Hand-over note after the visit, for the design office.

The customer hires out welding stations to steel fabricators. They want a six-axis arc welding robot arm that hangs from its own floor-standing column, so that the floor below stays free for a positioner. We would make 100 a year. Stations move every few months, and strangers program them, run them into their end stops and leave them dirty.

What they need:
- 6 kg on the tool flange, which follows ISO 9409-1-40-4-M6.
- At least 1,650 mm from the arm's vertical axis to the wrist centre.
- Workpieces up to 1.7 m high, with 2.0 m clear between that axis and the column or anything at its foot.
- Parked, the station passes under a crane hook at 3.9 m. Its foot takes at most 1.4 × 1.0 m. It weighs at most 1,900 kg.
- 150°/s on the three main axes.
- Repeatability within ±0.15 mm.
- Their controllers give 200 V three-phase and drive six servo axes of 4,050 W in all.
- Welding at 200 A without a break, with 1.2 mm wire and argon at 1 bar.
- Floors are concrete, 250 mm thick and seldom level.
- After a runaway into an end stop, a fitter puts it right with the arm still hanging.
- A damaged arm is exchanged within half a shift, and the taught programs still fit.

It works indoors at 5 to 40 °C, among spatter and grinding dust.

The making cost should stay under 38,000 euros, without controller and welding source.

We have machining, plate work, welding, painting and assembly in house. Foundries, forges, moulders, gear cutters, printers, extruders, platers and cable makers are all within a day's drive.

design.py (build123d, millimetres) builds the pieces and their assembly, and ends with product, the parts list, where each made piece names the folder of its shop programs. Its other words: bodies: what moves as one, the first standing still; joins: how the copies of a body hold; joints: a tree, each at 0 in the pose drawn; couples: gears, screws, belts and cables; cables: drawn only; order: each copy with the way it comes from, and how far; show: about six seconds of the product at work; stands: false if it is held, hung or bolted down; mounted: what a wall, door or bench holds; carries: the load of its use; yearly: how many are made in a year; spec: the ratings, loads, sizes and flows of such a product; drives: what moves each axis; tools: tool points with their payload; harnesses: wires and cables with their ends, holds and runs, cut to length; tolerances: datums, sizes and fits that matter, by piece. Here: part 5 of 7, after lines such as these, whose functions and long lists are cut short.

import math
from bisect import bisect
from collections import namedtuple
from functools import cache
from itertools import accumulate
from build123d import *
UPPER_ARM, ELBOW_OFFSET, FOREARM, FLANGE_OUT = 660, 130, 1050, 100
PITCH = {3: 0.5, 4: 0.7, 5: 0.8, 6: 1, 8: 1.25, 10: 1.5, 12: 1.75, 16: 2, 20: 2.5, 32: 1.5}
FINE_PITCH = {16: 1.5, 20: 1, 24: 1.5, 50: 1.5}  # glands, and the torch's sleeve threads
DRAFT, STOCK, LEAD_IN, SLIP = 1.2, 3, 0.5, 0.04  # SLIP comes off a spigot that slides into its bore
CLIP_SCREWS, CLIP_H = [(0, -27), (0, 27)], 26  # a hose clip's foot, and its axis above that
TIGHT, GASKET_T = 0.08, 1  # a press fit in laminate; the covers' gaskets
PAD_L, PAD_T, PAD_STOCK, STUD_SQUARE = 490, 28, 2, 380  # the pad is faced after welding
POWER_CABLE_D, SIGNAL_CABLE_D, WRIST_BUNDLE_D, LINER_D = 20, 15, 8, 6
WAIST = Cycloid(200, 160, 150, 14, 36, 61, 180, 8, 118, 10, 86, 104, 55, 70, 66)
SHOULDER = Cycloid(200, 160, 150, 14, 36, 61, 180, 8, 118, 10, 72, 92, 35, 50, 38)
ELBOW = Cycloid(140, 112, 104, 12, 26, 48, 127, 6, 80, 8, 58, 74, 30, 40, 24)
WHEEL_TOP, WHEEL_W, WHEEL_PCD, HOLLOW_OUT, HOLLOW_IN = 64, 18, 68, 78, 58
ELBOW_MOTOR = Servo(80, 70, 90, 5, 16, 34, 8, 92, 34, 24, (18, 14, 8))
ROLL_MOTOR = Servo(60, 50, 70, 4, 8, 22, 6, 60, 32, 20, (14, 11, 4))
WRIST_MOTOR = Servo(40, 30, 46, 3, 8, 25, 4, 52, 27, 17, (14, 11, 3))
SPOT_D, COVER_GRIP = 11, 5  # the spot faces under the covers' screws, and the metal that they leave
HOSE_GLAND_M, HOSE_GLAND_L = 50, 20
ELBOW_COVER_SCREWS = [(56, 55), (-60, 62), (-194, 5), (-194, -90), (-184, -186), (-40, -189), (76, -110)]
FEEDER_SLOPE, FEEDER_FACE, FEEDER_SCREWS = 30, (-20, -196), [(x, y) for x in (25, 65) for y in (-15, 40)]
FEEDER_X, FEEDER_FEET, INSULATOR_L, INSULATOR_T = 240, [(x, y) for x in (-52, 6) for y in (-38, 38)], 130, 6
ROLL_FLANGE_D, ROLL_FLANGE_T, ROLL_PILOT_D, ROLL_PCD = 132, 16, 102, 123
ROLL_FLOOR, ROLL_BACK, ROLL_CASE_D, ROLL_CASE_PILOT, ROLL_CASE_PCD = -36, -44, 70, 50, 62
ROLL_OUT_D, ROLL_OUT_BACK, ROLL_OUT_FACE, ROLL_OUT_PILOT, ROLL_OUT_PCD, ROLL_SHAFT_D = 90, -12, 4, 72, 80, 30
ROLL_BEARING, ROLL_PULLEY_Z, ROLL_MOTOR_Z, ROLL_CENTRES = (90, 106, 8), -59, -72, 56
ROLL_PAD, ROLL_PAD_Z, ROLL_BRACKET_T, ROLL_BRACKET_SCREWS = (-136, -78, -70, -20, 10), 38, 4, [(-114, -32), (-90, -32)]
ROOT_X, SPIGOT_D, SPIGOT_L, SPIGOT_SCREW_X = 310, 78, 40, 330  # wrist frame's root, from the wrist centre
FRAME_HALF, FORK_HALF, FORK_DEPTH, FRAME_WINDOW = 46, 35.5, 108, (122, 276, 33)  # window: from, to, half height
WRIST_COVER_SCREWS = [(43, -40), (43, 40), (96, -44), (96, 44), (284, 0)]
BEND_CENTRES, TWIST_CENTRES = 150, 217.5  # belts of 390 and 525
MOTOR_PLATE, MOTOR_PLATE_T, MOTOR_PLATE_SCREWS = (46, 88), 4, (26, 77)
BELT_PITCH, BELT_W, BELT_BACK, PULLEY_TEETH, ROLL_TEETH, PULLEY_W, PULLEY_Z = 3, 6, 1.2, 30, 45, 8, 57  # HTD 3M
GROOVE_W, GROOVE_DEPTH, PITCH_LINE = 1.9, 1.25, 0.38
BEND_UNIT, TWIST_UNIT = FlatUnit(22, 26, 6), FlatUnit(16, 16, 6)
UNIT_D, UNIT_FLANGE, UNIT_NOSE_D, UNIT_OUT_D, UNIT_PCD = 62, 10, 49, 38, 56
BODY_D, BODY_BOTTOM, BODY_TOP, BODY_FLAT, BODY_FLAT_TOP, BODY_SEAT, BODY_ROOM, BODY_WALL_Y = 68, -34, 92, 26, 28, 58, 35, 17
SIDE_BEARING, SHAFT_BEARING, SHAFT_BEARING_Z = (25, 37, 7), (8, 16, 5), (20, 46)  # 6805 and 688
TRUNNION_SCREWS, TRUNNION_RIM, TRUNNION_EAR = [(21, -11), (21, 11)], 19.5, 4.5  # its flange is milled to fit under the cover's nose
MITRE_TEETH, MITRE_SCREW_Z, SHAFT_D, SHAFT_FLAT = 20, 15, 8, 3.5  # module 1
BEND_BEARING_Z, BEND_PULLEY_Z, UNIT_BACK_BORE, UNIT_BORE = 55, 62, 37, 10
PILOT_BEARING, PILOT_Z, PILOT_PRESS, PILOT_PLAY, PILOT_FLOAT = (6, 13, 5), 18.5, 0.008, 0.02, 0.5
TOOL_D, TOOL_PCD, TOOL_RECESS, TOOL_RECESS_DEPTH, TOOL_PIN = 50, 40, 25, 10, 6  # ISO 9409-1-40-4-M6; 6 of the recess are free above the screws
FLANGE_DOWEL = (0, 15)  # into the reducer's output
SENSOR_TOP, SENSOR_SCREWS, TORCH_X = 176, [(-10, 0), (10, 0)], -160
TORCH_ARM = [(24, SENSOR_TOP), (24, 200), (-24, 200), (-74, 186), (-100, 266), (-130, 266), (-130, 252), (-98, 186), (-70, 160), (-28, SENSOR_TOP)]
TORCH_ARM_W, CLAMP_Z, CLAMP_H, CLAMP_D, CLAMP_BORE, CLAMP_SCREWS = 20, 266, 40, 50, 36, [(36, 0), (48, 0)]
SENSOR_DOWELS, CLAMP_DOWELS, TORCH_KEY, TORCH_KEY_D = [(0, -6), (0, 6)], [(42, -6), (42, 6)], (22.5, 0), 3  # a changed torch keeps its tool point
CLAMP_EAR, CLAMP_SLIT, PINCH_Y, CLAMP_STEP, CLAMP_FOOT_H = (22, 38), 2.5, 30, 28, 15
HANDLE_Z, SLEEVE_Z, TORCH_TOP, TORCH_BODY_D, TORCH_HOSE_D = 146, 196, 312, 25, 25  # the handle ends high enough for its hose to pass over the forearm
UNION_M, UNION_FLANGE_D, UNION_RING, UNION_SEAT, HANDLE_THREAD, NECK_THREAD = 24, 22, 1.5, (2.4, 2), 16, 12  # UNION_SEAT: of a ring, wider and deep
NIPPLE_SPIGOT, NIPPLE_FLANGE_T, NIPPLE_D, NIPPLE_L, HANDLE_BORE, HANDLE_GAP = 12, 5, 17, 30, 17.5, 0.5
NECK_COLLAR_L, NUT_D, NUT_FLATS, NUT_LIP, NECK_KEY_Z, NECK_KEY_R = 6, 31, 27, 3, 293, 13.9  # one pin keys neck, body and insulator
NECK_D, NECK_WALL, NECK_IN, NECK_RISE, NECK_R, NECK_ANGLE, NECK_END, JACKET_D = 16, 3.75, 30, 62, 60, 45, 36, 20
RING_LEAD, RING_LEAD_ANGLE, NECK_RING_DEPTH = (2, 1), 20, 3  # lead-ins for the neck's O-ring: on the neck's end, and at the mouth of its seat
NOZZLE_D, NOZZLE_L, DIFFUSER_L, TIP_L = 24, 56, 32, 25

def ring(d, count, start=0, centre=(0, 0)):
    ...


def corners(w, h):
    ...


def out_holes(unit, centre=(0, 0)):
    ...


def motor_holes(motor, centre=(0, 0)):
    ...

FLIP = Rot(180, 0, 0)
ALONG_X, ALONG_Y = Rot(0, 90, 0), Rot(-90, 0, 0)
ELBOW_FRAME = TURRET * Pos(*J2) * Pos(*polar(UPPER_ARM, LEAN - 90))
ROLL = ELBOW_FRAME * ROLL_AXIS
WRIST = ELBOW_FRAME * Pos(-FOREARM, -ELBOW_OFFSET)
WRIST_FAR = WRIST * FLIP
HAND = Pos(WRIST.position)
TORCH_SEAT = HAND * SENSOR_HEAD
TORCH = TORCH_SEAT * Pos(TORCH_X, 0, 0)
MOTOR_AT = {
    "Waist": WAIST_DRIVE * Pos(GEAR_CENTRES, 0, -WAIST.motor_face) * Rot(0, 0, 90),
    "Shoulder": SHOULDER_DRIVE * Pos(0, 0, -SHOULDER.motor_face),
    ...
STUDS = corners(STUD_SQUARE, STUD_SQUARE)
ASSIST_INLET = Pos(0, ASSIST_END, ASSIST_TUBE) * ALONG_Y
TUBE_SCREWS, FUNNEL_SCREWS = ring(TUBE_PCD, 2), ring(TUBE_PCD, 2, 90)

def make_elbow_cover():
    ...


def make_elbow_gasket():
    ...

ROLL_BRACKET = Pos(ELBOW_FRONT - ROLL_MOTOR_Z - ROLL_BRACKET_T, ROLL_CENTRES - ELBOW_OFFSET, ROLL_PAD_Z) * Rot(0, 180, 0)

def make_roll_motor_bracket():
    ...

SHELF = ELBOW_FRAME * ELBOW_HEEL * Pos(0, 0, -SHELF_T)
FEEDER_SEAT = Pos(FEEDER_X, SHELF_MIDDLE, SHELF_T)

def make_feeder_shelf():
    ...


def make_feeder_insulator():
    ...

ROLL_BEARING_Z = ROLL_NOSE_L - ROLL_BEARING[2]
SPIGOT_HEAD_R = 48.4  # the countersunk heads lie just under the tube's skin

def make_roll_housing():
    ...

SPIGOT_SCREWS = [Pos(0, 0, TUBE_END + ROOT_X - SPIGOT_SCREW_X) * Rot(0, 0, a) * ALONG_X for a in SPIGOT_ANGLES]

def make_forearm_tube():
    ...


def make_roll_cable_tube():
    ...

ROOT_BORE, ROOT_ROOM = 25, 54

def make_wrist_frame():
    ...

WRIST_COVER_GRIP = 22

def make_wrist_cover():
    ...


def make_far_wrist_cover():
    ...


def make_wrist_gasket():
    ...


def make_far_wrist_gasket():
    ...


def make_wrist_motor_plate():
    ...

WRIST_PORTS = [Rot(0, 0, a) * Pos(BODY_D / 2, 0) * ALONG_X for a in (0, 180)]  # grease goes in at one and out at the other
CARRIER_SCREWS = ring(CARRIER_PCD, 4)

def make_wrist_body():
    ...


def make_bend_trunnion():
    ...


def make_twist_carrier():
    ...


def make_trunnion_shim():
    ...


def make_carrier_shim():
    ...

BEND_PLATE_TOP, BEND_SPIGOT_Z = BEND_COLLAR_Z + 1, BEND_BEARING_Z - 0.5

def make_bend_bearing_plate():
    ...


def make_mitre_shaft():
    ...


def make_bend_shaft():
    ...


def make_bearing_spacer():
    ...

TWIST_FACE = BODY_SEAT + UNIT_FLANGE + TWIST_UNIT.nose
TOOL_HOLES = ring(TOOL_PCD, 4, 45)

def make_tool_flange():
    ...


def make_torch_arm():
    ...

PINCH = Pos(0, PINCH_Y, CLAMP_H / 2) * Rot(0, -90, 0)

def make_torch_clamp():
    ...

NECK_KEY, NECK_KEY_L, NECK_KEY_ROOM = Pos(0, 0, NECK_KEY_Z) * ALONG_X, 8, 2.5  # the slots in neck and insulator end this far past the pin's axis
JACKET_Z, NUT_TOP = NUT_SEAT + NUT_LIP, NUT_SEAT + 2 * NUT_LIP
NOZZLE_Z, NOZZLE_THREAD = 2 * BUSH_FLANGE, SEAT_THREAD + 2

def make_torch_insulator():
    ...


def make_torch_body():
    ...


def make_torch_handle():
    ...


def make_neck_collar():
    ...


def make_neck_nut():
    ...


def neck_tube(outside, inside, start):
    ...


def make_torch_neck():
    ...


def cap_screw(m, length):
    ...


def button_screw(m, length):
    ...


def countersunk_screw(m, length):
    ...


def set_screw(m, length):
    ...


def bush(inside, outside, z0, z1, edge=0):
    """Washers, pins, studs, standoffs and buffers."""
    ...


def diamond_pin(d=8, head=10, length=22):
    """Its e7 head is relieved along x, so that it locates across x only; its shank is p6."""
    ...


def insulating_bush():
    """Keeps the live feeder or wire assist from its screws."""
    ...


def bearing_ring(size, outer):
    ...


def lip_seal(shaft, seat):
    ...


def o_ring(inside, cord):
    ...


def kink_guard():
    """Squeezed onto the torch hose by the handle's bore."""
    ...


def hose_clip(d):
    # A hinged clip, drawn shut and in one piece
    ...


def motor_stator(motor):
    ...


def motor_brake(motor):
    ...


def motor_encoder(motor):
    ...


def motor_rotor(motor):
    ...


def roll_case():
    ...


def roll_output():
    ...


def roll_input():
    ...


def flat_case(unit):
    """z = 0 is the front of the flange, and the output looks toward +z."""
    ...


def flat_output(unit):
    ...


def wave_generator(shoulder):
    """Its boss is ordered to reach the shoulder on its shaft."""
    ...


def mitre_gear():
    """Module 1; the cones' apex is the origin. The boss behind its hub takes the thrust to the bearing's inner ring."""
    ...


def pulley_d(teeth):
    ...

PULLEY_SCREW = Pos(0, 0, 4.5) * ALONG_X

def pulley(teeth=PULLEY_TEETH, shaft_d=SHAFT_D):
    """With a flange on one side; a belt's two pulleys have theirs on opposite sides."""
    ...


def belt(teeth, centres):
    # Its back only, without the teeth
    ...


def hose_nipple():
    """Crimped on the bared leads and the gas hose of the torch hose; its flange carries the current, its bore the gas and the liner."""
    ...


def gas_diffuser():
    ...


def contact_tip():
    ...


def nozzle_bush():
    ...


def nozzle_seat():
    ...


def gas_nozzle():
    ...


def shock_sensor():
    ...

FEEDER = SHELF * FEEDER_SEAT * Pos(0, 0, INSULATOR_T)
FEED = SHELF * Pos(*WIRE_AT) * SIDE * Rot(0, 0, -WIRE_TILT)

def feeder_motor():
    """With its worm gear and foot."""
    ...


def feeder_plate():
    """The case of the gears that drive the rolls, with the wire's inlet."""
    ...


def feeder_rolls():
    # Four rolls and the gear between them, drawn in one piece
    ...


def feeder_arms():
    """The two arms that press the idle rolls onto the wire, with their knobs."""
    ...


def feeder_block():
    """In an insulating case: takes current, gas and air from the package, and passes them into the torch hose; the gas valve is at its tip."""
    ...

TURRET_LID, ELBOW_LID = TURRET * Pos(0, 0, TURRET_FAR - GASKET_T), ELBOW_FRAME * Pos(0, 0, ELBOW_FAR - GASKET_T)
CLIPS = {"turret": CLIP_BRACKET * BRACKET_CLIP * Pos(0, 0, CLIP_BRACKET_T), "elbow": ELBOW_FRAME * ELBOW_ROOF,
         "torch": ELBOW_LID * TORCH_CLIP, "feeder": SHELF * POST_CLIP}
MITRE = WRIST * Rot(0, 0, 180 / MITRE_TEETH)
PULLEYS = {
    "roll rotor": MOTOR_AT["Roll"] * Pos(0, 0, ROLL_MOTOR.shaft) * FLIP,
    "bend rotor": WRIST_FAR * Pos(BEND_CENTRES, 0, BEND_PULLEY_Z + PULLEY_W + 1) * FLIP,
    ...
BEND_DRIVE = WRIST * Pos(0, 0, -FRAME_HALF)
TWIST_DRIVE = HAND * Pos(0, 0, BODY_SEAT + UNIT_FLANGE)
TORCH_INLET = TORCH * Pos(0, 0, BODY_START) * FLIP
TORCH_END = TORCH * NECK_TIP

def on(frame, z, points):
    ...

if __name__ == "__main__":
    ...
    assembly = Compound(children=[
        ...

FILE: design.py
        MOTOR_AT["Elbow"] * motor_brake(ELBOW_MOTOR),  # Elbow brake-1
        MOTOR_AT["Elbow"] * motor_encoder(ELBOW_MOTOR),  # Elbow encoder-1
        *[p * cap_screw(5, 16) for p in on(MOTOR_AT["Elbow"] * FLIP, ELBOW_MOTOR.flange, motor_holes(ELBOW_MOTOR))],  # Elbow motor screw
        ELBOW_LID * make_elbow_gasket(),  # Elbow gasket-1
        ELBOW_LID * make_elbow_cover(),  # Elbow cover-1
        *[p * FLIP * button_screw(5, 16) for p in on(ELBOW_LID, -COVER_GRIP, ELBOW_COVER_SCREWS)],  # Elbow cover screw
        CLIPS["torch"] * hose_clip(TORCH_HOSE_D),  # Torch hose clip-1
        *[p * cap_screw(5, 16) for p in on(CLIPS["torch"], 6, CLIP_SCREWS)],  # Torch hose clip screw
        SHELF * make_feeder_shelf(),  # Feeder shelf-1
        *[p * FLIP * cap_screw(8, 20) for p in on(SHELF, 0, FEEDER_SCREWS)],  # Shelf screw
        SHELF * FEEDER_SEAT * make_feeder_insulator(),  # Feeder insulator-1
        FEEDER * feeder_motor(),  # Wire feeder-1
        FEED * feeder_plate(),  # Feeder drive plate-1
        FEED * feeder_rolls(),  # Feeder rolls-1
        FEED * feeder_arms(),  # Feeder pressure arms-1
        FEED * feeder_block(),  # Feeder block-1
        *[p * insulating_bush() for p in on(FEEDER, 0, FEEDER_FEET)],  # Feeder bush
        *[p * cap_screw(6, 20) for p in on(FEEDER, 8, FEEDER_FEET)],  # Feeder screw

        # ---- Roll drive and forearm
        MOTOR_AT["Roll"] * motor_stator(ROLL_MOTOR),  # Roll stator-1
        MOTOR_AT["Roll"] * motor_rotor(ROLL_MOTOR),  # Roll rotor-1
        MOTOR_AT["Roll"] * motor_brake(ROLL_MOTOR),  # Roll brake-1
        MOTOR_AT["Roll"] * motor_encoder(ROLL_MOTOR),  # Roll encoder-1
        *[p * cap_screw(4, 10) for p in on(MOTOR_AT["Roll"] * FLIP, ROLL_MOTOR.flange, motor_holes(ROLL_MOTOR))],  # Roll motor screw
        ELBOW_FRAME * ROLL_BRACKET * make_roll_motor_bracket(),  # Roll motor bracket-1
        *[p * FLIP * cap_screw(5, 12) for p in on(ELBOW_FRAME, ROLL_PAD_Z - ROLL_BRACKET_T, ROLL_BRACKET_SCREWS)],  # Roll bracket screw
        PULLEYS["roll rotor"] * pulley(),  # Pulley-1
        PULLEYS["bend rotor"] * pulley(),  # Pulley-2
        PULLEYS["twist rotor"] * pulley(),  # Pulley-3
        PULLEYS["bend input"] * pulley(),  # Pulley-4
        PULLEYS["mitre shaft"] * pulley(),  # Pulley-5
        PULLEYS["roll rotor"] * PULLEY_SCREW * Pos(0, 0, SHAFT_FLAT + 8) * set_screw(3, 8),  # Pulley set screw-1
        PULLEYS["bend rotor"] * PULLEY_SCREW * Pos(0, 0, SHAFT_FLAT + 8) * set_screw(3, 8),  # Pulley set screw-2
        PULLEYS["twist rotor"] * PULLEY_SCREW * Pos(0, 0, SHAFT_FLAT + 8) * set_screw(3, 8),  # Pulley set screw-3
        PULLEYS["bend input"] * PULLEY_SCREW * Pos(0, 0, SHAFT_FLAT + 8) * set_screw(3, 8),  # Pulley set screw-4
        PULLEYS["mitre shaft"] * PULLEY_SCREW * Pos(0, 0, SHAFT_FLAT + 8) * set_screw(3, 8),  # Pulley set screw-5
        ROLL * Pos(0, 0, ROLL_PULLEY_Z) * pulley(ROLL_TEETH, ROLL_SHAFT_D),  # Roll pulley-1
        ROLL * Pos(0, 0, ROLL_PULLEY_Z) * PULLEY_SCREW * Pos(0, 0, ROLL_SHAFT_D / 2 + 4.5) * set_screw(3, 5),  # Roll pulley set screw-1
        ROLL * Pos(0, 0, ROLL_PULLEY_Z + 1.5) * Rot(0, 0, 90) * belt(ROLL_TEETH, ROLL_CENTRES),  # Roll belt-1
        ROLL * make_roll_housing(),  # Roll housing-1
        *[p * cap_screw(5, 25) for p in on(ROLL, ROLL_FLANGE_T, ring(ROLL_PCD, 8, 22.5))],  # Roll housing screw
        ROLL * roll_case(),  # Roll reducer case-1
        ROLL * roll_output(),  # Roll reducer output-1
        ROLL * roll_input(),  # Roll wave generator-1
        *[p * cap_screw(4, 16) for p in on(ROLL * FLIP, -ROLL_BACK, ring(ROLL_CASE_PCD, 8, 22.5))],  # Roll case screw
        *[p * cap_screw(4, 25) for p in on(ROLL * FLIP, -ROLL_OUT_BACK, ring(ROLL_OUT_PCD, 12))],  # Roll output screw
        ROLL * Pos(0, 0, ROLL_BEARING_Z) * bearing_ring(ROLL_BEARING, True),  # Roll bearing outer ring-1
        ROLL * Pos(0, 0, ROLL_BEARING_Z) * bearing_ring(ROLL_BEARING, False),  # Roll bearing inner ring-1
        ROLL * make_roll_cable_tube(),  # Roll cable tube-1
        ROLL * make_forearm_tube(),  # Forearm tube-1
        *[ROLL * at * Pos(0, 0, SPIGOT_HEAD_R) * countersunk_screw(6, 20) for at in SPIGOT_SCREWS],  # Spigot screw

        # ---- Wrist
        WRIST * make_wrist_frame(),  # Wrist frame-1
        WRIST * ALONG_X * bush(WRIST_BUNDLE_D, ROOT_BORE, ROOT_X - 12, ROOT_X),  # Wrist cable bush-1

        MOTOR_AT["Bend"] * motor_stator(WRIST_MOTOR),  # Bend stator-1
        MOTOR_AT["Bend"] * motor_rotor(WRIST_MOTOR),  # Bend rotor-1
        MOTOR_AT["Bend"] * motor_brake(WRIST_MOTOR),  # Bend brake-1
        MOTOR_AT["Bend"] * motor_encoder(WRIST_MOTOR),  # Bend encoder-1
        *[p * cap_screw(3, 8) for p in on(MOTOR_AT["Bend"] * FLIP, WRIST_MOTOR.flange, motor_holes(WRIST_MOTOR))],  # Bend motor screw
        MOTOR_AT["Twist"] * motor_stator(WRIST_MOTOR),  # Twist stator-1
        MOTOR_AT["Twist"] * motor_rotor(WRIST_MOTOR),  # Twist rotor-1
        MOTOR_AT["Twist"] * motor_brake(WRIST_MOTOR),  # Twist brake-1
        MOTOR_AT["Twist"] * motor_encoder(WRIST_MOTOR),  # Twist encoder-1
        *[p * cap_screw(3, 8) for p in on(MOTOR_AT["Twist"] * FLIP, WRIST_MOTOR.flange, motor_holes(WRIST_MOTOR))],  # Twist motor screw
        *[p * make_wrist_motor_plate() for p in [MOTOR_AT["Bend"], MOTOR_AT["Twist"]]],  # Wrist motor plate
        *[p * cap_screw(4, 12) for axis in ("Bend", "Twist") for p in on(MOTOR_AT[axis], MOTOR_PLATE_T, corners(*MOTOR_PLATE_SCREWS))],  # Motor plate screw
        WRIST_FAR * Pos(0, 0, BEND_PULLEY_Z + 1.5) * belt(PULLEY_TEETH, BEND_CENTRES),  # Bend belt-1
        WRIST * Pos(0, 0, PULLEY_Z + 1.5) * belt(PULLEY_TEETH, TWIST_CENTRES),  # Twist belt-1
        BEND_DRIVE * flat_case(BEND_UNIT),  # Bend reducer case-1
        BEND_DRIVE * flat_output(BEND_UNIT),  # Bend reducer output-1
        BEND_DRIVE * wave_generator(FRAME_HALF - BEND_BEARING_Z),  # Bend wave generator-1
        TWIST_DRIVE * flat_case(TWIST_UNIT),  # Twist reducer case-1
        TWIST_DRIVE * flat_output(TWIST_UNIT),  # Twist reducer output-1
        TWIST_DRIVE * wave_generator(PULLEY_Z - BODY_SEAT - UNIT_FLANGE),  # Twist wave generator-1
        WRIST_FAR * make_bend_shaft(),  # Bend shaft-1
        WRIST_FAR * make_bend_bearing_plate(),  # Bend bearing plate-1
        WRIST_FAR * Pos(0, 0, PILOT_Z) * bearing_ring(PILOT_BEARING, True),  # Pilot bearing outer ring-1
        WRIST_FAR * Pos(0, 0, PILOT_Z) * bearing_ring(PILOT_BEARING, False),  # Pilot bearing inner ring-1
        *[p * cap_screw(3, 25) for p in on(WRIST_FAR, BEND_PLATE_TOP, ring(UNIT_PCD, 6))],  # Bend case screw
        *[p * cap_screw(4, 16) for p in on(WRIST, -BODY_WALL_Y, ring(BEND_UNIT.out_pcd, BEND_UNIT.out_count))],  # Bend output screw
        *[p * cap_screw(3, 16) for p in on(TWIST_DRIVE, 0, ring(UNIT_PCD, 6))],  # Twist case screw
        HAND * make_wrist_body(),  # Wrist body-1
        *[HAND * port * Pos(0, 0, -LEAD_IN) * set_screw(6, 6) for port in WRIST_PORTS],  # Wrist grease plug
        HAND * Pos(0, 0, BODY_TOP) * FLIP * lip_seal(TOOL_D, UNIT_D),  # Flange lip seal-1
        WRIST * Pos(0, 0, BODY_FLAT - SIDE_BEARING[2]) * bearing_ring(SIDE_BEARING, True),  # Side bearing outer ring-1
        WRIST * Pos(0, 0, BODY_FLAT - SIDE_BEARING[2]) * bearing_ring(SIDE_BEARING, False),  # Side bearing inner ring-1
        WRIST * make_bend_trunnion(),  # Bend trunnion-1
        HAND * make_twist_carrier(),  # Twist carrier-1
        WRIST * Pos(0, 0, FRAME_HALF) * make_trunnion_shim(),  # Trunnion shim-1
        HAND * Pos(0, 0, FRAME_HALF) * make_carrier_shim(),  # Carrier shim-1
        *[p * cap_screw(3, 10) for p in on(WRIST, FRAME_HALF + 4, TRUNNION_SCREWS)],  # Carrier screw
        *[p * cap_screw(3, 10) for p in on(HAND, FRAME_HALF + 4, CARRIER_SCREWS)],  # Carrier screw
        MITRE * make_mitre_shaft(),  # Mitre shaft-1
        HAND * make_mitre_shaft(),  # Mitre shaft-2
        MITRE * mitre_gear(),  # Mitre gear-1
        HAND * mitre_gear(),  # Mitre gear-2
        MITRE * Pos(SHAFT_FLAT + 4, 0, MITRE_SCREW_Z) * ALONG_X * set_screw(3, 4),  # Mitre set screw-1
        HAND * Pos(SHAFT_FLAT + 4, 0, MITRE_SCREW_Z) * ALONG_X * set_screw(3, 4),  # Mitre set screw-2
        *[WRIST * Pos(0, 0, z) * bearing_ring(SHAFT_BEARING, True) for z in SHAFT_BEARING_Z],  # Shaft bearing outer ring
        *[HAND * Pos(0, 0, z) * bearing_ring(SHAFT_BEARING, True) for z in SHAFT_BEARING_Z],  # Shaft bearing outer ring
        *[WRIST_FAR * Pos(0, 0, z) * bearing_ring(SHAFT_BEARING, True) for z in [BEND_BEARING_Z]],  # Shaft bearing outer ring
        *[WRIST * Pos(0, 0, z) * bearing_ring(SHAFT_BEARING, False) for z in SHAFT_BEARING_Z],  # Shaft bearing inner ring
        *[HAND * Pos(0, 0, z) * bearing_ring(SHAFT_BEARING, False) for z in SHAFT_BEARING_Z],  # Shaft bearing inner ring
        *[WRIST_FAR * Pos(0, 0, z) * bearing_ring(SHAFT_BEARING, False) for z in [BEND_BEARING_Z]],  # Shaft bearing inner ring
        WRIST * make_bearing_spacer(),  # Bearing spacer-1
        HAND * make_bearing_spacer(),  # Bearing spacer-2
        WRIST * Pos(0, 0, FRAME_HALF) * make_wrist_gasket(),  # Wrist gasket-1
        WRIST_FAR * Pos(0, 0, FRAME_HALF) * make_far_wrist_gasket(),  # Far wrist gasket-1
        WRIST * Pos(0, 0, FRAME_HALF + GASKET_T) * make_wrist_cover(),  # Wrist cover-1
        WRIST_FAR * Pos(0, 0, FRAME_HALF + GASKET_T) * make_far_wrist_cover(),  # Far wrist cover-1
        *[p * cap_screw(4, 30) for side in (WRIST, WRIST_FAR) for p in on(side, FRAME_HALF + GASKET_T + WRIST_COVER_GRIP, WRIST_COVER_SCREWS)],  # Wrist cover screw
        HAND * make_tool_flange(),  # Tool flange-1
        HAND * Pos(*FLANGE_DOWEL, TWIST_FACE - 4) * bush(0, 4, 0, 8, 0.4),  # Flange dowel-1
        *[p * cap_screw(4, 16) for p in on(HAND, FLANGE_OUT - TOOL_RECESS_DEPTH, ring(TWIST_UNIT.out_pcd, TWIST_UNIT.out_count))],  # Tool flange screw

        # ---- Torch
        HAND * Pos(TOOL_PCD / 2, 0, FLANGE_OUT - 5.5) * bush(0, TOOL_PIN, 0, 10, LEAD_IN),  # Tool pin-1
        HAND * shock_sensor(),  # Shock sensor-1
        *[p * cap_screw(6, 16) for p in on(HAND, FLANGE_OUT + 9, TOOL_HOLES)],  # Sensor screw
        TORCH_SEAT * make_torch_arm(),  # Torch arm-1
        *[p * Pos(0, 0, -6) * bush(0, 4, 0, 12, 0.4) for p in on(TORCH_SEAT, SENSOR_TOP, SENSOR_DOWELS[:1]) + on(TORCH, CLAMP_Z, CLAMP_DOWELS[:1])],  # Torch dowel
        *[p * Rot(0, 0, 90) * Pos(0, 0, -6) * diamond_pin(4, 6, 12) for p in (TORCH_SEAT * Pos(*SENSOR_DOWELS[1], SENSOR_TOP), TORCH * Pos(*CLAMP_DOWELS[1], CLAMP_Z) * FLIP)],  # Torch diamond pin
        *[p * cap_screw(5, 35) for p in on(TORCH_SEAT, TORCH_ARM[1][1], SENSOR_SCREWS)],  # Torch arm screw
        TORCH * Pos(0, 0, CLAMP_Z) * make_torch_clamp(),  # Torch clamp-1
        *[p * cap_screw(5, 25) for p in on(TORCH, CLAMP_Z + CLAMP_FOOT_H, CLAMP_SCREWS)],  # Torch clamp screw
        TORCH * Pos(0, 0, CLAMP_Z) * PINCH * Pos(0, 0, CLAMP_EAR[0] / 2) * cap_screw(5, 20),  # Pinch screw-1
        TORCH * make_torch_insulator(),  # Torch insulator-1
        TORCH * Pos(*TORCH_KEY, CLAMP_Z - 5) * bush(0, TORCH_KEY_D, 0, 10, 0.3),  # Torch key pin-1
        TORCH * make_torch_body(),  # Torch body-1
        TORCH * NECK_KEY * Pos(0, 0, NECK_KEY_R - NECK_KEY_L) * bush(0, TORCH_KEY_D, 0, NECK_KEY_L, 0.3),  # Neck key pin-1
        TORCH_INLET * hose_nipple(),  # Torch hose nipple-1
        TORCH_INLET * Pos(0, 0, -UNION_SEAT[1] / 2) * o_ring(NIPPLE_SPIGOT, UNION_RING),  # Nipple O-ring-1
        TORCH * make_torch_handle(),  # Torch handle-1
        TORCH * Pos(0, 0, HANDLE_Z) * kink_guard(),  # Kink guard-1
        TORCH * make_torch_neck(),  # Torch neck-1
        TORCH * make_neck_collar(),  # Neck collar-1
        TORCH * make_neck_nut(),  # Neck nut-1
        TORCH * Pos(0, 0, TORCH_TOP - NECK_RING_DEPTH + 1) * o_ring(NECK_D, UNION_RING),  # Neck O-ring-1
        TORCH * neck_tube(JACKET_D, NECK_D, JACKET_Z),  # Neck jacket-1
        TORCH_END * gas_diffuser(),  # Gas diffuser-1
        TORCH_END * Pos(0, 0, DIFFUSER_L) * contact_tip(),  # Contact tip-1
        TORCH_END * nozzle_bush(),  # Nozzle bush-1
        TORCH_END * Pos(0, 0, NOZZLE_Z) * FLIP * nozzle_seat(),  # Nozzle seat-1
        TORCH_END * gas_nozzle(),  # Gas nozzle-1
    ])


# ======== Product

RED, BLUE, DARK, PALE = "#d5301c paint", "#2d5590 paint", "#35373a paint", "#c9c6bb paint"
YELLOW, BLACK, STEEL, ZINC = "#e6c62e plastic", "black plastic", "steel", "zinc steel"
UP, DOWN, NEAR, FAR, FRONT, REAR = [0, 0, 1], [0, 0, -1], [0, -1, 0], [0, 1, 0], [-1, 0, 0], [1, 0, 0]
COPIES = {
    "Beam diaphragm": 2, "Foot gusset": 6, "Spacer gusset": 4, "Anchor": 12, "Spacer stud": 4, "Spacer nut": 4, "Spacer lock nut": 4,
    "Service cover": 3, "Service cover screw": 12, "Nose flange screw": 4, "Wire assist screw": 4, "Hook screw": 2, "Fitting screw": 10, "Manifold": 2,
    "Manifold screw": 4, "Manifold plug": 2, "Port plug": 3, "Hose cock": 4, "Hose tail": 2, "Earth stud": 2, "Base bolt": 4, "Base lid screw": 4,
    "Connector plate screw": 4, "Base socket": 2, "Base plug": 2, "Socket screw": 8, "Tie bar": 4, "Tie bar screw": 8, "Waist case screw": 12,
    "Waist output screw": 8, "Waist wheel screw": 6, "Cable tube screw": 2, "Waist motor screw": 4, "Grease nipple": 3, "Vent plug": 3,
    "Turret screw": 8, "Shoulder case screw": 12, "Shoulder output washer": 8, "Shoulder output screw": 8, "Shoulder motor screw": 4,
    "Stop screw": 2, "Conduit gland": 2, "Tray screw": 2, "Board standoff": 4, "Board screw": 4, "Turret cover screw": 9, "Hose clip": 3,
    "Hose clip screw": 6, "Post clip screw": 2, "Shoulder cap screw": 6, "Hose sleeve": 2, "Sleeve bush": 4, "Sleeve screw": 4, "Elbow case screw": 12,
    "Elbow output washer": 8, "Elbow output screw": 8, "Elbow motor screw": 4, "Elbow cover screw": 7, "Torch hose clip screw": 2, "Shelf screw": 4,
    "Feeder bush": 4, "Feeder screw": 4, "Roll motor screw": 4, "Roll bracket screw": 2, "Pulley": 5, "Pulley set screw": 5,
    "Roll housing screw": 8, "Roll case screw": 8, "Roll output screw": 12, "Spigot screw": 6, "Bend motor screw": 4, "Twist motor screw": 4,
    "Wrist motor plate": 2, "Motor plate screw": 8, "Bend case screw": 6, "Bend output screw": 6, "Twist case screw": 6, "Carrier screw": 6,
    "Mitre shaft": 2, "Mitre gear": 2, "Mitre set screw": 2, "Shaft bearing outer ring": 5, "Shaft bearing inner ring": 5, "Bearing spacer": 2,
    "Wrist cover screw": 10, "Tool flange screw": 6, "Sensor screw": 4, "Torch arm screw": 2, "Torch clamp screw": 2,
    "Lifting pad": 2, "Lifting plug": 2, "Assist bush": 4, "Sleeve saddle": 2, "Sleeve cap": 2, "Sleeve insert": 8, "Sleeve cap screw": 8,
    "Wrist grease plug": 2, "Torch dowel": 2, "Torch diamond pin": 2, "Hose gland": 2, "Hose gland nut": 2,
    "Hanger clip screw": 2, "Hand hole cover": 2, "Hand hole screw": 8, "Cable funnel": 2, "Upper funnel screw": 2, "Lower funnel screw": 2,
    "Stop plate screw": 2, "Vent O-ring": 3, "Turret clip screw": 2, "Hook cheek": 2,
}


def each(*names):
    """All copies of the pieces named; a name with a number is that copy alone."""
    return [copy for name in names for copy in ([name] if name[-1].isdigit() or name[0] == "@" else [f"{name}-{k + 1}" for k in range(COPIES.get(name, 1))])]


def some(name, first, last):
    return [f"{name}-{k}" for k in range(first, last + 1)]


def point(frame, x=0, y=0, z=0):
    return [round(v, 3) for v in (frame * Pos(x, y, z)).position]


def way(frame, x=0, y=0, z=0):
    return [round(v, 6) for v in ((frame * Pos(x, y, z)).position - frame.position).normalized()]


def thread(male, m, start, end, pitches=PITCH):
    return {"male": male, "d": m, "pitch": pitches[m], "from": list(start), "to": list(end)}


def tapped(m, z0, z1, points):
    return [thread(False, m, (x, y, z0), (x, y, z1)) for x, y in points]


def bought_pulley(teeth, shaft_d, grams):
    ends = [(PULLEY_SCREW * Pos(0, 0, r)).position for r in (pulley_d(teeth) / 2 - GROOVE_DEPTH, shaft_d / 2)]
    return {"bought": f"toothed pulley HTD 3M, {teeth} teeth, for a 6 mm belt, bore {shaft_d}", "finish": "aluminium", "material": "aluminium 6061-T6", "grams": grams,
            "threads": [thread(False, 3, *ends)]}


LAMINATE = "phenolic laminate"
GASKET = {"material": "rubber NBR", "finish": "black rubber"}
PIECES = {
    "Foot plate": {"folder": "foot_plate", "material": "structural steel S355", "finish": BLUE},
    "Near upright side": {"folder": "near_upright_side", "material": "structural steel S355", "finish": BLUE},
    "Far upright side": {"folder": "far_upright_side", "material": "structural steel S355", "finish": BLUE},
    "Jib side": {"folder": "jib_side", "material": "structural steel S355", "finish": BLUE},
    "Far jib side": {"folder": "far_jib_side", "material": "structural steel S355", "finish": BLUE},
    "Hose hanger": {"folder": "hose_hanger", "material": "structural steel S355", "finish": BLUE},
    "Hanger clip": {"bought": "hose clip 25 with foot", "finish": BLACK, "material": "PA6", "grams": 32},
    "Hanger clip screw": {"bought": "ISO4762 M5x16"},
    "Top plate": {"folder": "top_plate", "material": "structural steel S355", "finish": BLUE},
    "Lifting pad": {"folder": "lifting_pad", "material": "structural steel S355", "finish": BLUE},
    "Lifting plug": {"bought": "thread protection plug M20", "finish": BLACK, "material": "PA6", "grams": 9, "threads": [thread(True, 20, (0, 0, 0), (0, 0, -20))]},
    "Under plate": {"folder": "under_plate", "material": "structural steel S355", "finish": BLUE},
    "Back plate": {"folder": "back_plate", "material": "structural steel S355", "finish": BLUE},
    "Front plate": {"folder": "front_plate", "material": "structural steel S355", "finish": BLUE},
    "Nose plate": {"folder": "nose_plate", "material": "structural steel S355", "finish": BLUE},
    "Beam diaphragm": {"folder": "beam_diaphragm", "material": "structural steel S355", "finish": BLUE},
    "Slope diaphragm": {"folder": "slope_diaphragm", "material": "structural steel S355", "finish": BLUE},
    "Knee diaphragm": {"folder": "knee_diaphragm", "material": "structural steel S355", "finish": BLUE},
    "Upright diaphragm": {"folder": "upright_diaphragm", "material": "structural steel S355", "finish": BLUE},
    "Foot gusset": {"folder": "foot_gusset", "material": "structural steel S355", "finish": BLUE},
    "Nose pad": {"folder": "nose_pad", "material": "structural steel S355", "finish": BLUE, "threads": tapped(20, 0, PAD_T, STUDS)},
    "Spacer top": {"folder": "spacer_top", "material": "structural steel S355", "finish": BLUE},
    "Spacer tube": {"folder": "spacer_tube", "material": "structural steel S355", "finish": BLUE},
    "Spacer foot": {"folder": "spacer_foot", "material": "structural steel S355", "finish": BLUE},
    "Spacer gusset": {"folder": "spacer_gusset", "material": "structural steel S355", "finish": BLUE},
    "Anchor": {"bought": "bonded floor anchor M24 for 170 mm in the floor, with nut and washer", "finish": ZINC, "grams": 420},
    "Spacer stud": {"bought": "ROD M20x130", "finish": ZINC},
    "Spacer nut": {"bought": "ISO4032 M20", "finish": ZINC},
    "Spacer lock nut": {"bought": "ISO4032 M20", "finish": ZINC},
    "Service cover": {"folder": "service_cover", "material": "structural steel S355", "finish": BLUE},
    "Service cover screw": {"bought": "ISO4017 M8x16"},
    "Hand hole cover": {"folder": "hand_hole_cover", "material": "structural steel S355", "finish": BLUE},
    "Hand hole screw": {"bought": "ISO4017 M8x16"},
    "Nose bar": {"folder": "nose_bar", "material": "mild steel S235", "finish": "black paint"},
    "Nose flange": {"folder": "nose_flange", "material": "mild steel S235", "finish": RED},
    "Nose housing": {"folder": "nose_housing", "material": "mild steel S235", "finish": RED},
    "Nose end": {"folder": "nose_end", "material": "mild steel S235", "finish": RED},
    "Nose flange screw": {"bought": "ISO4017 M8x20"},
    "Wire inlet": {"folder": "wire_inlet", "material": "acetal (POM)", "finish": "grey plastic", "threads": [thread(True, 12, (0, 0, -3), (0, 0, -12))]},
    "Silencer": {"bought": "sintered exhaust silencer M12", "finish": "brass", "material": "brass C360", "grams": 150, "threads": [thread(True, 12, (0, 0, 0), (0, 0, -5))]},
    "Nose plug": {"bought": "blanking plug 12", "finish": BLACK, "material": "PA6", "grams": 1},
    "Nose housing screw": {"bought": "ISO7380 M5x8"},
    "Guide grommet": {"bought": "grommet 16 x 26 x 12", "finish": "black rubber", "material": "rubber", "grams": 9},
    "Assist insulator": {"folder": "assist_insulator", "material": "acetal (POM)", "finish": BLACK},
    "Assist bush": {"bought": "insulating shoulder bush for M6, 11.5 long", "finish": BLACK, "material": "PA6-GF30", "grams": 1},
    "Wire assist": {"bought": "pneumatic wire feed assist, 6 bar", "finish": "grey paint", "material": "aluminium A380", "grams": 2200,
                    "threads": [thread(False, 12, ASSIST_INLET.position, (ASSIST_INLET * Pos(0, 0, -14)).position)]},
    "Wire assist screw": {"bought": "ISO4762 M6x20 with thread lock"},
    "Pendant hook": {"folder": "pendant_hook", "material": "mild steel S235", "finish": PALE},
    "Hook cheek": {"folder": "hook_cheek", "material": "mild steel S235", "finish": PALE},
    "Hook screw": {"bought": "ISO4762 M6x16"},
    "Junction box": {"bought": "terminal box 200 x 165 x 90, IP65", "finish": PALE, "material": "PC", "grams": 1400},
    "Valve box": {"bought": "air valve box 160 x 170 x 55", "finish": BLACK, "material": "PA6-GF30", "grams": 1200},
    "Gas regulator": {"bought": "shielding gas regulator with flow tube, 30 l/min", "finish": "brass", "material": "brass CW617N", "grams": 900},
    "Fitting screw": {"bought": "ISO4762 M6x16"},
    "Manifold": {"folder": "manifold", "material": "aluminium 6061-T6", "finish": "aluminium"},
    "Manifold screw": {"bought": "ISO4762 M6x45"},
    "Manifold plug": {"bought": "screw plug M12 with thread sealant", "finish": "brass", "material": "brass C360", "grams": 18, "threads": [thread(True, 12, (0, 0, 0), (0, 0, -12))]},
    "Port plug": {"bought": "screw plug M8 with thread sealant", "finish": "brass", "material": "brass C360", "grams": 7, "threads": [thread(True, 8, (0, 0, 0), (0, 0, -8))]},
    "Air gauge": {"bought": "pressure gauge 40, 10 bar, back port M8 with thread sealant", "finish": "chrome", "material": "brass C360", "grams": 60,
                  "threads": [thread(True, 8, (0, 0, 0), (0, 0, -8))]},
    "Hose cock": {"bought": "mini ball cock M8 with hose tail and thread sealant", "finish": "chrome", "material": "brass C360", "grams": 60, "threads": [thread(True, 8, (0, 0, 0), (0, 0, -8))]},
    "Hose tail": {"bought": "hose tail M8 with thread sealant", "finish": "brass", "material": "brass C360", "grams": 32, "threads": [thread(True, 8, (0, 0, 0), (0, 0, -8))]},
    "Power cable gland": {"bought": "cable gland M32 for 20 mm", "finish": BLACK, "material": "PA6", "grams": 30, "threads": [thread(True, 32, (0, 0, 0), (0, 0, -10))]},
    "Signal cable gland": {"bought": "cable gland M32 for 15 mm", "finish": BLACK, "material": "PA6", "grams": 30, "threads": [thread(True, 32, (0, 0, 0), (0, 0, -10))]},
    "Hose gland": {"bought": "conduit gland M50 for 40 mm", "finish": BLACK, "material": "PA6", "grams": 45, "threads": [thread(True, HOSE_GLAND_M, (0, 0, 0), (0, 0, -HOSE_GLAND_L), FINE_PITCH)]},
    "Hose gland nut": {"bought": "lock nut M50 x 1.5", "finish": BLACK, "material": "PA6", "grams": 8, "threads": [thread(False, HOSE_GLAND_M, (0, 0, 0), (0, 0, 6), FINE_PITCH)]},
    "Outlet grommet": {"bought": "grommet 110 x 120 x 12", "finish": "black rubber", "material": "rubber", "grams": 55},
    "Earth stud": {"bought": "earthing stud M6 with nut", "finish": "brass", "material": "brass C360", "grams": 10, "threads": [thread(True, 6, (0, 0, 0), (0, 0, -6))]},
    "Base": {"folder": "base", "material": "ductile iron", "finish": DARK},
    "Base bolt": {"bought": "ISO4017 M16x50 with thread lock"},
    "Base dowel": {"bought": "ISO2338 8x24"},
    "Base diamond pin": {"bought": "diamond locating pin 8 x 22, shank p6, head e7", "finish": STEEL, "material": "case-hardening steel 16MnCr5", "grams": 7},
    "Lid gasket": {"folder": "lid_gasket", **GASKET},
    "Base lid": {"folder": "base_lid", "material": "steel DC01", "finish": DARK},
    "Base lid screw": {"bought": "ISO7380 M4x10"},
    "Connector gasket": {"folder": "connector_gasket", **GASKET},
    "Connector plate": {"folder": "connector_plate", "material": "mild steel S235", "finish": DARK},
    "Connector plate screw": {"bought": "ISO7380 M4x12"},
    "Base socket": {"bought": "heavy-duty connector 10B, 42 poles + PE, 250 V 10 A", "finish": "light grey paint", "material": "aluminium A380", "grams": 160},
    "Base plug": {"bought": "heavy-duty hood plug 10B, side entry, 42 poles + PE", "finish": "light grey paint", "material": "aluminium A380", "grams": 260},
    "Socket screw": {"bought": "ISO4762 M4x10"},
    "Tie bar": {"folder": "tie_bar", "material": "structural steel S355", "finish": ZINC},
    "Tie bar screw": {"bought": "ISO4762 M5x10 with thread lock"},
    "Waist reducer case": {"bought": "hollow cycloidal reducer size 200, 59:1, 890 N m, with angular contact main bearings", "finish": STEEL, "material": "alloy steel 42CrMo4", "grams": 2850},
    "Waist reducer output": {"bought": "hollow cycloidal reducer size 200, 59:1, 890 N m, with angular contact main bearings", "finish": STEEL, "material": "alloy steel 42CrMo4", "grams": 6400,
                             "threads": tapped(WAIST.out_m, 0, -2 * WAIST.out_m, out_holes(WAIST)) + tapped(4, 0, -8, TUBE_SCREWS + FUNNEL_SCREWS)},
    "Waist reducer input": {"bought": "hollow cycloidal reducer size 200, 59:1, 890 N m, with angular contact main bearings", "finish": STEEL, "material": "case-hardening steel 16MnCr5", "grams": 1000,
                            "threads": tapped(5, -WHEEL_TOP - 3, 7 - WHEEL_TOP, ring(WHEEL_PCD, 6))},
    "Waist O-ring": {"bought": "ORING 156.5x2"},
    "Waist lip seal": {"bought": "shaft seal DIN 3760 55x70x7 NBR", "finish": "black rubber", "material": "rubber NBR", "grams": 15},
    "Waist case screw": {"bought": "ISO4762 M8x35"},
    "Waist output screw": {"bought": "ISO4762 M10x35"},
    "Turntable": {"folder": "turntable", "material": "ductile iron", "finish": DARK},
    "Waist wheel": {"folder": "waist_wheel", "material": "alloy steel 42CrMo4", "finish": STEEL},
    "Waist wheel screw": {"bought": "ISO4762 M5x16 with thread lock"},
    "Waist pinion": {"folder": "waist_pinion", "material": "alloy steel 42CrMo4", "finish": STEEL},
    "Pinion set screw": {"bought": "ISO4026 M5x6 with thread lock"},
    "Waist cable tube": {"folder": "waist_cable_tube", "material": "steel C45", "finish": STEEL},
    "Tube O-ring": {"bought": "ORING 52.5x1.5"},
    "Cable tube screw": {"bought": "ISO4762 M4x10"},
    "Cable funnel": {"folder": "cable_funnel", "material": "PA12", "finish": BLACK},
    "Upper funnel screw": {"bought": "ISO4762 M4x16 with thread lock"},
    "Lower funnel screw": {"bought": "ISO4762 M4x10 with thread lock"},
    "Waist stator": {"bought": "AC servo motor 200 V 1.3 kW 4.1 N m, oil seal, absolute encoder, 24 V brake 7.8 N m", "finish": "black paint", "material": "steel DC01", "grams": 3304},
    "Waist rotor": {"bought": "AC servo motor 200 V 1.3 kW 4.1 N m, oil seal, absolute encoder, 24 V brake 7.8 N m", "finish": STEEL, "material": "steel C45", "grams": 1416},
    "Waist brake": {"bought": "AC servo motor 200 V 1.3 kW 4.1 N m, oil seal, absolute encoder, 24 V brake 7.8 N m", "finish": "aluminium", "material": "steel DC01", "grams": 944},
    "Waist encoder": {"bought": "AC servo motor 200 V 1.3 kW 4.1 N m, oil seal, absolute encoder, 24 V brake 7.8 N m", "finish": BLACK, "material": "PBT-GF30", "grams": 236},
    "Waist motor screw": {"bought": "ISO4762 M8x20 with thread lock"},
    "Motor O-ring": {"bought": "ORING 91x2"},
    "Stop pin": {"folder": "stop_pin", "material": "alloy steel 42CrMo4", "finish": "blackened steel"},
    "Elbow stop pin": {"folder": "elbow_stop_pin", "material": "alloy steel 42CrMo4", "finish": "blackened steel"},
    "Waist stop pin": {"folder": "waist_stop_pin", "material": "alloy steel 42CrMo4", "finish": "blackened steel"},
    "Waist stop screw": {"bought": "ISO4762 M6x70 with thread lock"},
    "Stop plate": {"folder": "stop_plate", "material": "structural steel S355", "finish": ZINC},
    "Stop plate screw": {"bought": "ISO4762 M12x45"},
    "Vent O-ring": {"bought": "ORING 9x2"},
    "Grease nipple": {"bought": "grease nipple DIN 71412 M8", "finish": ZINC, "material": "steel C45", "grams": 5, "threads": [thread(True, 8, (0, 0, 0), (0, 0, -7))]},
    "Vent plug": {"bought": "screw plug M8 with thread sealant", "finish": ZINC, "material": "steel C45", "grams": 6, "threads": [thread(True, 8, (0, 0, 0), (0, 0, -8))]},
    "Turret": {"folder": "turret", "material": "cast iron", "finish": DARK},
    "Type plate": {"folder": "type_plate", "material": "aluminium 6061-T6", "finish": "aluminium"},
    "Turret dowel": {"bought": "ISO2338 8x16"},
    "Turret diamond pin": {"bought": "diamond locating pin 8 x 22, shank p6, head e7", "finish": STEEL, "material": "case-hardening steel 16MnCr5", "grams": 7},
    "Turret screw": {"bought": "ISO4762 M10x50"},
    "Shoulder reducer case": {"bought": "cycloidal reducer size 200, 141:1, 784 N m, with angular contact main bearings", "finish": STEEL, "material": "alloy steel 42CrMo4", "grams": 2850},
    "Shoulder reducer output": {"bought": "cycloidal reducer size 200, 141:1, 784 N m, with angular contact main bearings", "finish": STEEL, "material": "alloy steel 42CrMo4", "grams": 8050,
                                "threads": tapped(SHOULDER.out_m, 0, -2 * SHOULDER.out_m, out_holes(SHOULDER))},
    "Shoulder reducer input": {"bought": "cycloidal reducer size 200, 141:1, 784 N m, with angular contact main bearings", "finish": STEEL, "material": "case-hardening steel 16MnCr5", "grams": 450},
    "Shoulder O-ring": {"bought": "ORING 156.5x2"},
    "Shoulder lip seal": {"bought": "shaft seal DIN 3760 35x50x7 NBR", "finish": "black rubber", "material": "rubber NBR", "grams": 15},
    "Shoulder case screw": {"bought": "ISO4762 M8x35"},
    "Shoulder output washer": {"bought": "ISO7089 M10"},
    "Shoulder output screw": {"bought": "ISO4762 M10x35"},
    "Shoulder stator": {"bought": "AC servo motor 200 V 1.6 kW 5.1 N m, oil seal, absolute encoder, 24 V brake 7.8 N m", "finish": "black paint", "material": "steel DC01", "grams": 3696},
    "Shoulder rotor": {"bought": "AC servo motor 200 V 1.6 kW 5.1 N m, oil seal, absolute encoder, 24 V brake 7.8 N m", "finish": STEEL, "material": "steel C45", "grams": 1584},
    "Shoulder brake": {"bought": "AC servo motor 200 V 1.6 kW 5.1 N m, oil seal, absolute encoder, 24 V brake 7.8 N m", "finish": "aluminium", "material": "steel DC01", "grams": 1056},
    "Shoulder encoder": {"bought": "AC servo motor 200 V 1.6 kW 5.1 N m, oil seal, absolute encoder, 24 V brake 7.8 N m", "finish": BLACK, "material": "PBT-GF30", "grams": 264},
    "Shoulder motor screw": {"bought": "ISO4762 M8x20"},
    "Shoulder stop buffer": {"bought": "polyurethane bush 15.5 x 28 x 20, 90 Shore A", "finish": BLACK, "material": "TPU", "grams": 10},
    "Elbow stop buffer": {"bought": "polyurethane bush 11.5 x 20 x 20, 90 Shore A", "finish": BLACK, "material": "TPU", "grams": 5},
    "Stop screw": {"bought": "ISO4762 M6x60 with thread lock"},
    "Conduit gland": {"bought": "conduit gland M32 for 25 mm", "finish": BLACK, "material": "PA6", "grams": 25, "threads": [thread(True, 32, (0, 0, 0), (0, 0, -10))]},
    "Board tray": {"folder": "board_tray", "material": "steel DC01", "finish": ZINC},
    "Tray screw": {"bought": "ISO4762 M5x10 with thread lock"},
    "Board standoff": {"bought": "STANDOFF M3x10"},
    "Encoder board": {"folder": "encoder_board", "material": "FR4", "finish": "green plastic"},
    "Board screw": {"bought": "ISO4762 M3x8"},
    "Turret cover": {"folder": "turret_cover", "material": "aluminium A356", "finish": DARK},
    "Turret gasket": {"folder": "turret_gasket", **GASKET},
    "Turret cover screw": {"bought": "ISO7380 M5x16"},
    "Hose coupling": {"bought": "bulkhead elbow for welding current, gas, air and signals", "finish": BLACK, "material": "PA6-GF30", "grams": 350},
    "Liner gland": {"bought": "cable gland M16 for 6 mm", "finish": BLACK, "material": "PA6", "grams": 7, "threads": [thread(True, 16, (0, 0, 0), (0, 0, -10), FINE_PITCH)]},
    "Hose clip": {"bought": "hinged conduit holder 40 x 100 with foot", "finish": YELLOW, "material": "PA6", "grams": 80},
    "Hose clip screw": {"bought": "ISO4762 M5x16"},
    "Clip bracket": {"folder": "clip_bracket", "material": "mild steel S235", "finish": DARK},
    "Turret clip screw": {"bought": "ISO4762 M5x12 with thread lock"},
    "Post clip screw": {"bought": "ISO4762 M5x12 with thread lock"},
    "Upper arm": {"folder": "upper_arm", "material": "aluminium A356", "finish": RED},
    "Shoulder cap": {"folder": "shoulder_cap", "material": "aluminium 6061-T6", "finish": RED},
    "Shoulder cap screw": {"bought": "ISO7380 M4x12"},
    "Core plug": {"bought": "core plug DIN 443, 60", "finish": ZINC, "material": "steel DC01", "grams": 45},
    "Hose sleeve": {"folder": "hose_sleeve", "material": "PA12", "finish": YELLOW},
    "Sleeve saddle": {"folder": "sleeve_saddle", "material": "PA12", "finish": YELLOW},
    "Sleeve cap": {"folder": "sleeve_cap", "material": "PA12", "finish": YELLOW},
    "Sleeve insert": {"bought": "INSERT M4x8"},
    "Sleeve cap screw": {"bought": "ISO4762 M4x16"},
    "Sleeve bush": {"bought": "flanged compression limiter 6.6 x 8.5 x 29", "finish": ZINC, "material": "steel C45", "grams": 5.7},
    "Sleeve screw": {"bought": "ISO4762 M6x40"},
    "Elbow housing": {"folder": "elbow_housing", "material": "aluminium A356", "finish": RED},
    "Elbow reducer case": {"bought": "cycloidal reducer size 140, 121:1, 245 N m, with angular contact main bearings", "finish": STEEL, "material": "alloy steel 42CrMo4", "grams": 980},
    "Elbow reducer output": {"bought": "cycloidal reducer size 140, 121:1, 245 N m, with angular contact main bearings", "finish": STEEL, "material": "alloy steel 42CrMo4", "grams": 3000,
                             "threads": tapped(ELBOW.out_m, 0, -2 * ELBOW.out_m, out_holes(ELBOW))},
    "Elbow reducer input": {"bought": "cycloidal reducer size 140, 121:1, 245 N m, with angular contact main bearings", "finish": STEEL, "material": "case-hardening steel 16MnCr5", "grams": 250},
    "Elbow O-ring": {"bought": "ORING 108.5x2"},
    "Elbow lip seal": {"bought": "shaft seal DIN 3760 30x40x7 NBR", "finish": "black rubber", "material": "rubber NBR", "grams": 15},
    "Elbow case screw": {"bought": "ISO4762 M6x25"},
    "Elbow output washer": {"bought": "ISO7089 M8"},
    "Elbow output screw": {"bought": "ISO4762 M8x30"},
    "Elbow stator": {"bought": "AC servo motor 200 V 750 W 2.4 N m, oil seal, absolute encoder, 24 V brake 3.2 N m", "finish": "black paint", "material": "steel DC01", "grams": 1736},
    "Elbow rotor": {"bought": "AC servo motor 200 V 750 W 2.4 N m, oil seal, absolute encoder, 24 V brake 3.2 N m", "finish": STEEL, "material": "steel C45", "grams": 744},
    "Elbow brake": {"bought": "AC servo motor 200 V 750 W 2.4 N m, oil seal, absolute encoder, 24 V brake 3.2 N m", "finish": "aluminium", "material": "steel DC01", "grams": 496},
    "Elbow encoder": {"bought": "AC servo motor 200 V 750 W 2.4 N m, oil seal, absolute encoder, 24 V brake 3.2 N m", "finish": BLACK, "material": "PBT-GF30", "grams": 124},
    "Elbow motor screw": {"bought": "ISO4762 M5x16"},
    "Elbow cover": {"folder": "elbow_cover", "material": "aluminium A356", "finish": RED},
    "Elbow gasket": {"folder": "elbow_gasket", **GASKET},
    "Elbow cover screw": {"bought": "ISO7380 M5x16"},
    "Torch hose clip": {"bought": "hose clip 25 with foot", "finish": BLACK, "material": "PA6", "grams": 32},
    "Torch hose clip screw": {"bought": "ISO4762 M5x16"},
    "Feeder shelf": {"folder": "feeder_shelf", "material": "mild steel S235", "finish": RED},
    "Shelf screw": {"bought": "ISO4762 M8x20 with thread lock"},
    "Feeder insulator": {"folder": "feeder_insulator", "material": "acetal (POM)", "finish": BLACK},
    "Wire feeder": {"bought": "four-roll wire feeder 42 V 100 W with gas valve", "finish": "black paint", "material": "steel DC01", "grams": 2400},
    "Feeder drive plate": {"bought": "four-roll wire feeder 42 V 100 W with gas valve", "finish": "aluminium", "material": "aluminium A380", "grams": 500},
    "Feeder rolls": {"bought": "four-roll wire feeder 42 V 100 W with gas valve", "finish": STEEL, "material": "steel C45", "grams": 330},
    "Feeder pressure arms": {"bought": "four-roll wire feeder 42 V 100 W with gas valve", "finish": "black paint", "material": "steel DC01", "grams": 120},
    "Feeder block": {"bought": "four-roll wire feeder 42 V 100 W with gas valve", "finish": BLACK, "material": "PA6-GF30", "grams": 850},
    "Feeder bush": {"bought": "insulating shoulder bush for M6, 11.5 long", "finish": BLACK, "material": "PA6-GF30", "grams": 1},
    "Feeder screw": {"bought": "ISO4762 M6x20 with thread lock"},
    "Roll stator": {"bought": "AC servo motor 200 V 200 W 0.64 N m, absolute encoder, 24 V brake 1.27 N m", "finish": "black paint", "material": "steel DC01", "grams": 728},
    "Roll rotor": {"bought": "AC servo motor 200 V 200 W 0.64 N m, absolute encoder, 24 V brake 1.27 N m", "finish": STEEL, "material": "steel C45", "grams": 312},
    "Roll brake": {"bought": "AC servo motor 200 V 200 W 0.64 N m, absolute encoder, 24 V brake 1.27 N m", "finish": "aluminium", "material": "steel DC01", "grams": 208},
    "Roll encoder": {"bought": "AC servo motor 200 V 200 W 0.64 N m, absolute encoder, 24 V brake 1.27 N m", "finish": BLACK, "material": "PBT-GF30", "grams": 52},
    "Roll motor screw": {"bought": "ISO4762 M4x10"},
    "Roll motor bracket": {"folder": "roll_motor_bracket", "material": "mild steel S235", "finish": ZINC},
    "Roll bracket screw": {"bought": "ISO4762 M5x12 with thread lock"},
    "Pulley": bought_pulley(PULLEY_TEETH, SHAFT_D, 11),
    "Pulley set screw": {"bought": "ISO4026 M3x8 with thread lock"},
    "Roll pulley": bought_pulley(ROLL_TEETH, ROLL_SHAFT_D, 14),
    "Roll pulley set screw": {"bought": "ISO4026 M3x5 with thread lock"},
    "Roll belt": {"bought": "toothed belt HTD 225-3M, 6 wide", "finish": "black rubber", "material": "rubber", "grams": 4},
    "Roll housing": {"folder": "roll_housing", "material": "aluminium 6061-T6", "finish": RED},

    "Roll housing screw": {"bought": "ISO4762 M5x25"},
    "Roll reducer case": {"bought": "hollow strain wave reducer size 20, 50:1, with crossed roller bearing", "finish": STEEL, "material": "alloy steel 42CrMo4", "grams": 560,
                          "threads": tapped(4, ROLL_FLOOR, ROLL_FLOOR + 10, ring(ROLL_CASE_PCD, 8, 22.5))},
    "Roll reducer output": {"bought": "hollow strain wave reducer size 20, 50:1, with crossed roller bearing", "finish": STEEL, "material": "alloy steel 42CrMo4", "grams": 520},
    "Roll wave generator": {"bought": "hollow strain wave reducer size 20, 50:1, with crossed roller bearing", "finish": STEEL, "material": "alloy steel 42CrMo4", "grams": 250},
    "Roll case screw": {"bought": "ISO4762 M4x16"},
    "Roll output screw": {"bought": "ISO4762 M4x25"},
    "Roll bearing outer ring": {"bought": "sealed thin-section ball bearing 90x106x8", "finish": STEEL, "material": "bearing steel 100Cr6", "grams": 75},
    "Roll bearing inner ring": {"bought": "sealed thin-section ball bearing 90x106x8", "finish": STEEL, "material": "bearing steel 100Cr6", "grams": 45},
    "Roll cable tube": {"folder": "roll_cable_tube", "material": "aluminium 6061-T6", "finish": "aluminium"},
    "Forearm tube": {"folder": "forearm_tube", "material": "aluminium 6061-T6", "finish": RED},
    "Spigot screw": {"bought": "ISO10642 M6x20 with thread lock"},
    "Wrist frame": {"folder": "wrist_frame", "material": "aluminium A356", "finish": RED},
    "Wrist cable bush": {"bought": "slit strain relief bush 25", "finish": "black rubber", "material": "rubber", "grams": 6},
    "Bend stator": {"bought": "AC servo motor 200 V 100 W 0.32 N m, absolute encoder, 24 V brake 0.32 N m", "finish": "black paint", "material": "steel DC01", "grams": 336},
    "Bend rotor": {"bought": "AC servo motor 200 V 100 W 0.32 N m, absolute encoder, 24 V brake 0.32 N m", "finish": STEEL, "material": "steel C45", "grams": 144},
    "Bend brake": {"bought": "AC servo motor 200 V 100 W 0.32 N m, absolute encoder, 24 V brake 0.32 N m", "finish": "aluminium", "material": "steel DC01", "grams": 96},
    "Bend encoder": {"bought": "AC servo motor 200 V 100 W 0.32 N m, absolute encoder, 24 V brake 0.32 N m", "finish": BLACK, "material": "PBT-GF30", "grams": 24},
    "Bend motor screw": {"bought": "ISO4762 M3x8"},
    "Twist stator": {"bought": "AC servo motor 200 V 100 W 0.32 N m, absolute encoder, 24 V brake 0.32 N m", "finish": "black paint", "material": "steel DC01", "grams": 336},
    "Twist rotor": {"bought": "AC servo motor 200 V 100 W 0.32 N m, absolute encoder, 24 V brake 0.32 N m", "finish": STEEL, "material": "steel C45", "grams": 144},
    "Twist brake": {"bought": "AC servo motor 200 V 100 W 0.32 N m, absolute encoder, 24 V brake 0.32 N m", "finish": "aluminium", "material": "steel DC01", "grams": 96},
    "Twist encoder": {"bought": "AC servo motor 200 V 100 W 0.32 N m, absolute encoder, 24 V brake 0.32 N m", "finish": BLACK, "material": "PBT-GF30", "grams": 24},
    "Twist motor screw": {"bought": "ISO4762 M3x8"},
    "Wrist motor plate": {"folder": "wrist_motor_plate", "material": "mild steel S235", "finish": ZINC},
    "Motor plate screw": {"bought": "ISO4762 M4x12 with thread lock"},
    "Bend belt": {"bought": "toothed belt HTD 390-3M, 6 wide", "finish": "black rubber", "material": "rubber", "grams": 6},
    "Twist belt": {"bought": "toothed belt HTD 525-3M, 6 wide", "finish": "black rubber", "material": "rubber", "grams": 8},
    "Bend reducer case": {"bought": "flat strain wave reducer size 17, 80:1, with crossed roller bearing", "finish": STEEL, "material": "alloy steel 42CrMo4", "grams": 210},
    "Bend reducer output": {"bought": "flat strain wave reducer size 17, 80:1, with crossed roller bearing", "finish": STEEL, "material": "alloy steel 42CrMo4", "grams": 190,
                            "threads": tapped(4, BEND_UNIT.nose, BEND_UNIT.nose - 11, ring(BEND_UNIT.out_pcd, BEND_UNIT.out_count))},
    "Bend wave generator": {"bought": "flat strain wave reducer size 17, 80:1, with crossed roller bearing", "finish": STEEL, "material": "alloy steel 42CrMo4", "grams": 55},
    "Twist reducer case": {"bought": "flat strain wave reducer size 17, 50:1, with crossed roller bearing", "finish": STEEL, "material": "alloy steel 42CrMo4", "grams": 210},
    "Twist reducer output": {"bought": "flat strain wave reducer size 17, 50:1, with crossed roller bearing", "finish": STEEL, "material": "alloy steel 42CrMo4", "grams": 190,
                             "threads": tapped(4, TWIST_UNIT.nose, TWIST_UNIT.nose - 11, ring(TWIST_UNIT.out_pcd, TWIST_UNIT.out_count))},
    "Twist wave generator": {"bought": "flat strain wave reducer size 17, 50:1, with crossed roller bearing", "finish": STEEL, "material": "alloy steel 42CrMo4", "grams": 55},
    "Bend shaft": {"folder": "bend_shaft", "material": "alloy steel 42CrMo4", "finish": STEEL},
    "Bend bearing plate": {"folder": "bend_bearing_plate", "material": "aluminium 6061-T6", "finish": "aluminium"},
    "Pilot bearing outer ring": {"bought": "sealed ball bearing 686-2RS, radial play MC5", "finish": STEEL, "material": "bearing steel 100Cr6", "grams": 1.8},
    "Pilot bearing inner ring": {"bought": "sealed ball bearing 686-2RS, radial play MC5", "finish": STEEL, "material": "bearing steel 100Cr6", "grams": 0.9},
    "Bend case screw": {"bought": "ISO4762 M3x25"},
    "Bend output screw": {"bought": "ISO4762 M4x16 with thread lock"},
    "Twist case screw": {"bought": "ISO4762 M3x16"},
    "Wrist body": {"folder": "wrist_body", "material": "aluminium 6061-T6", "finish": RED},
    "Wrist grease plug": {"bought": "ISO4026 M6x6 with thread lock"},
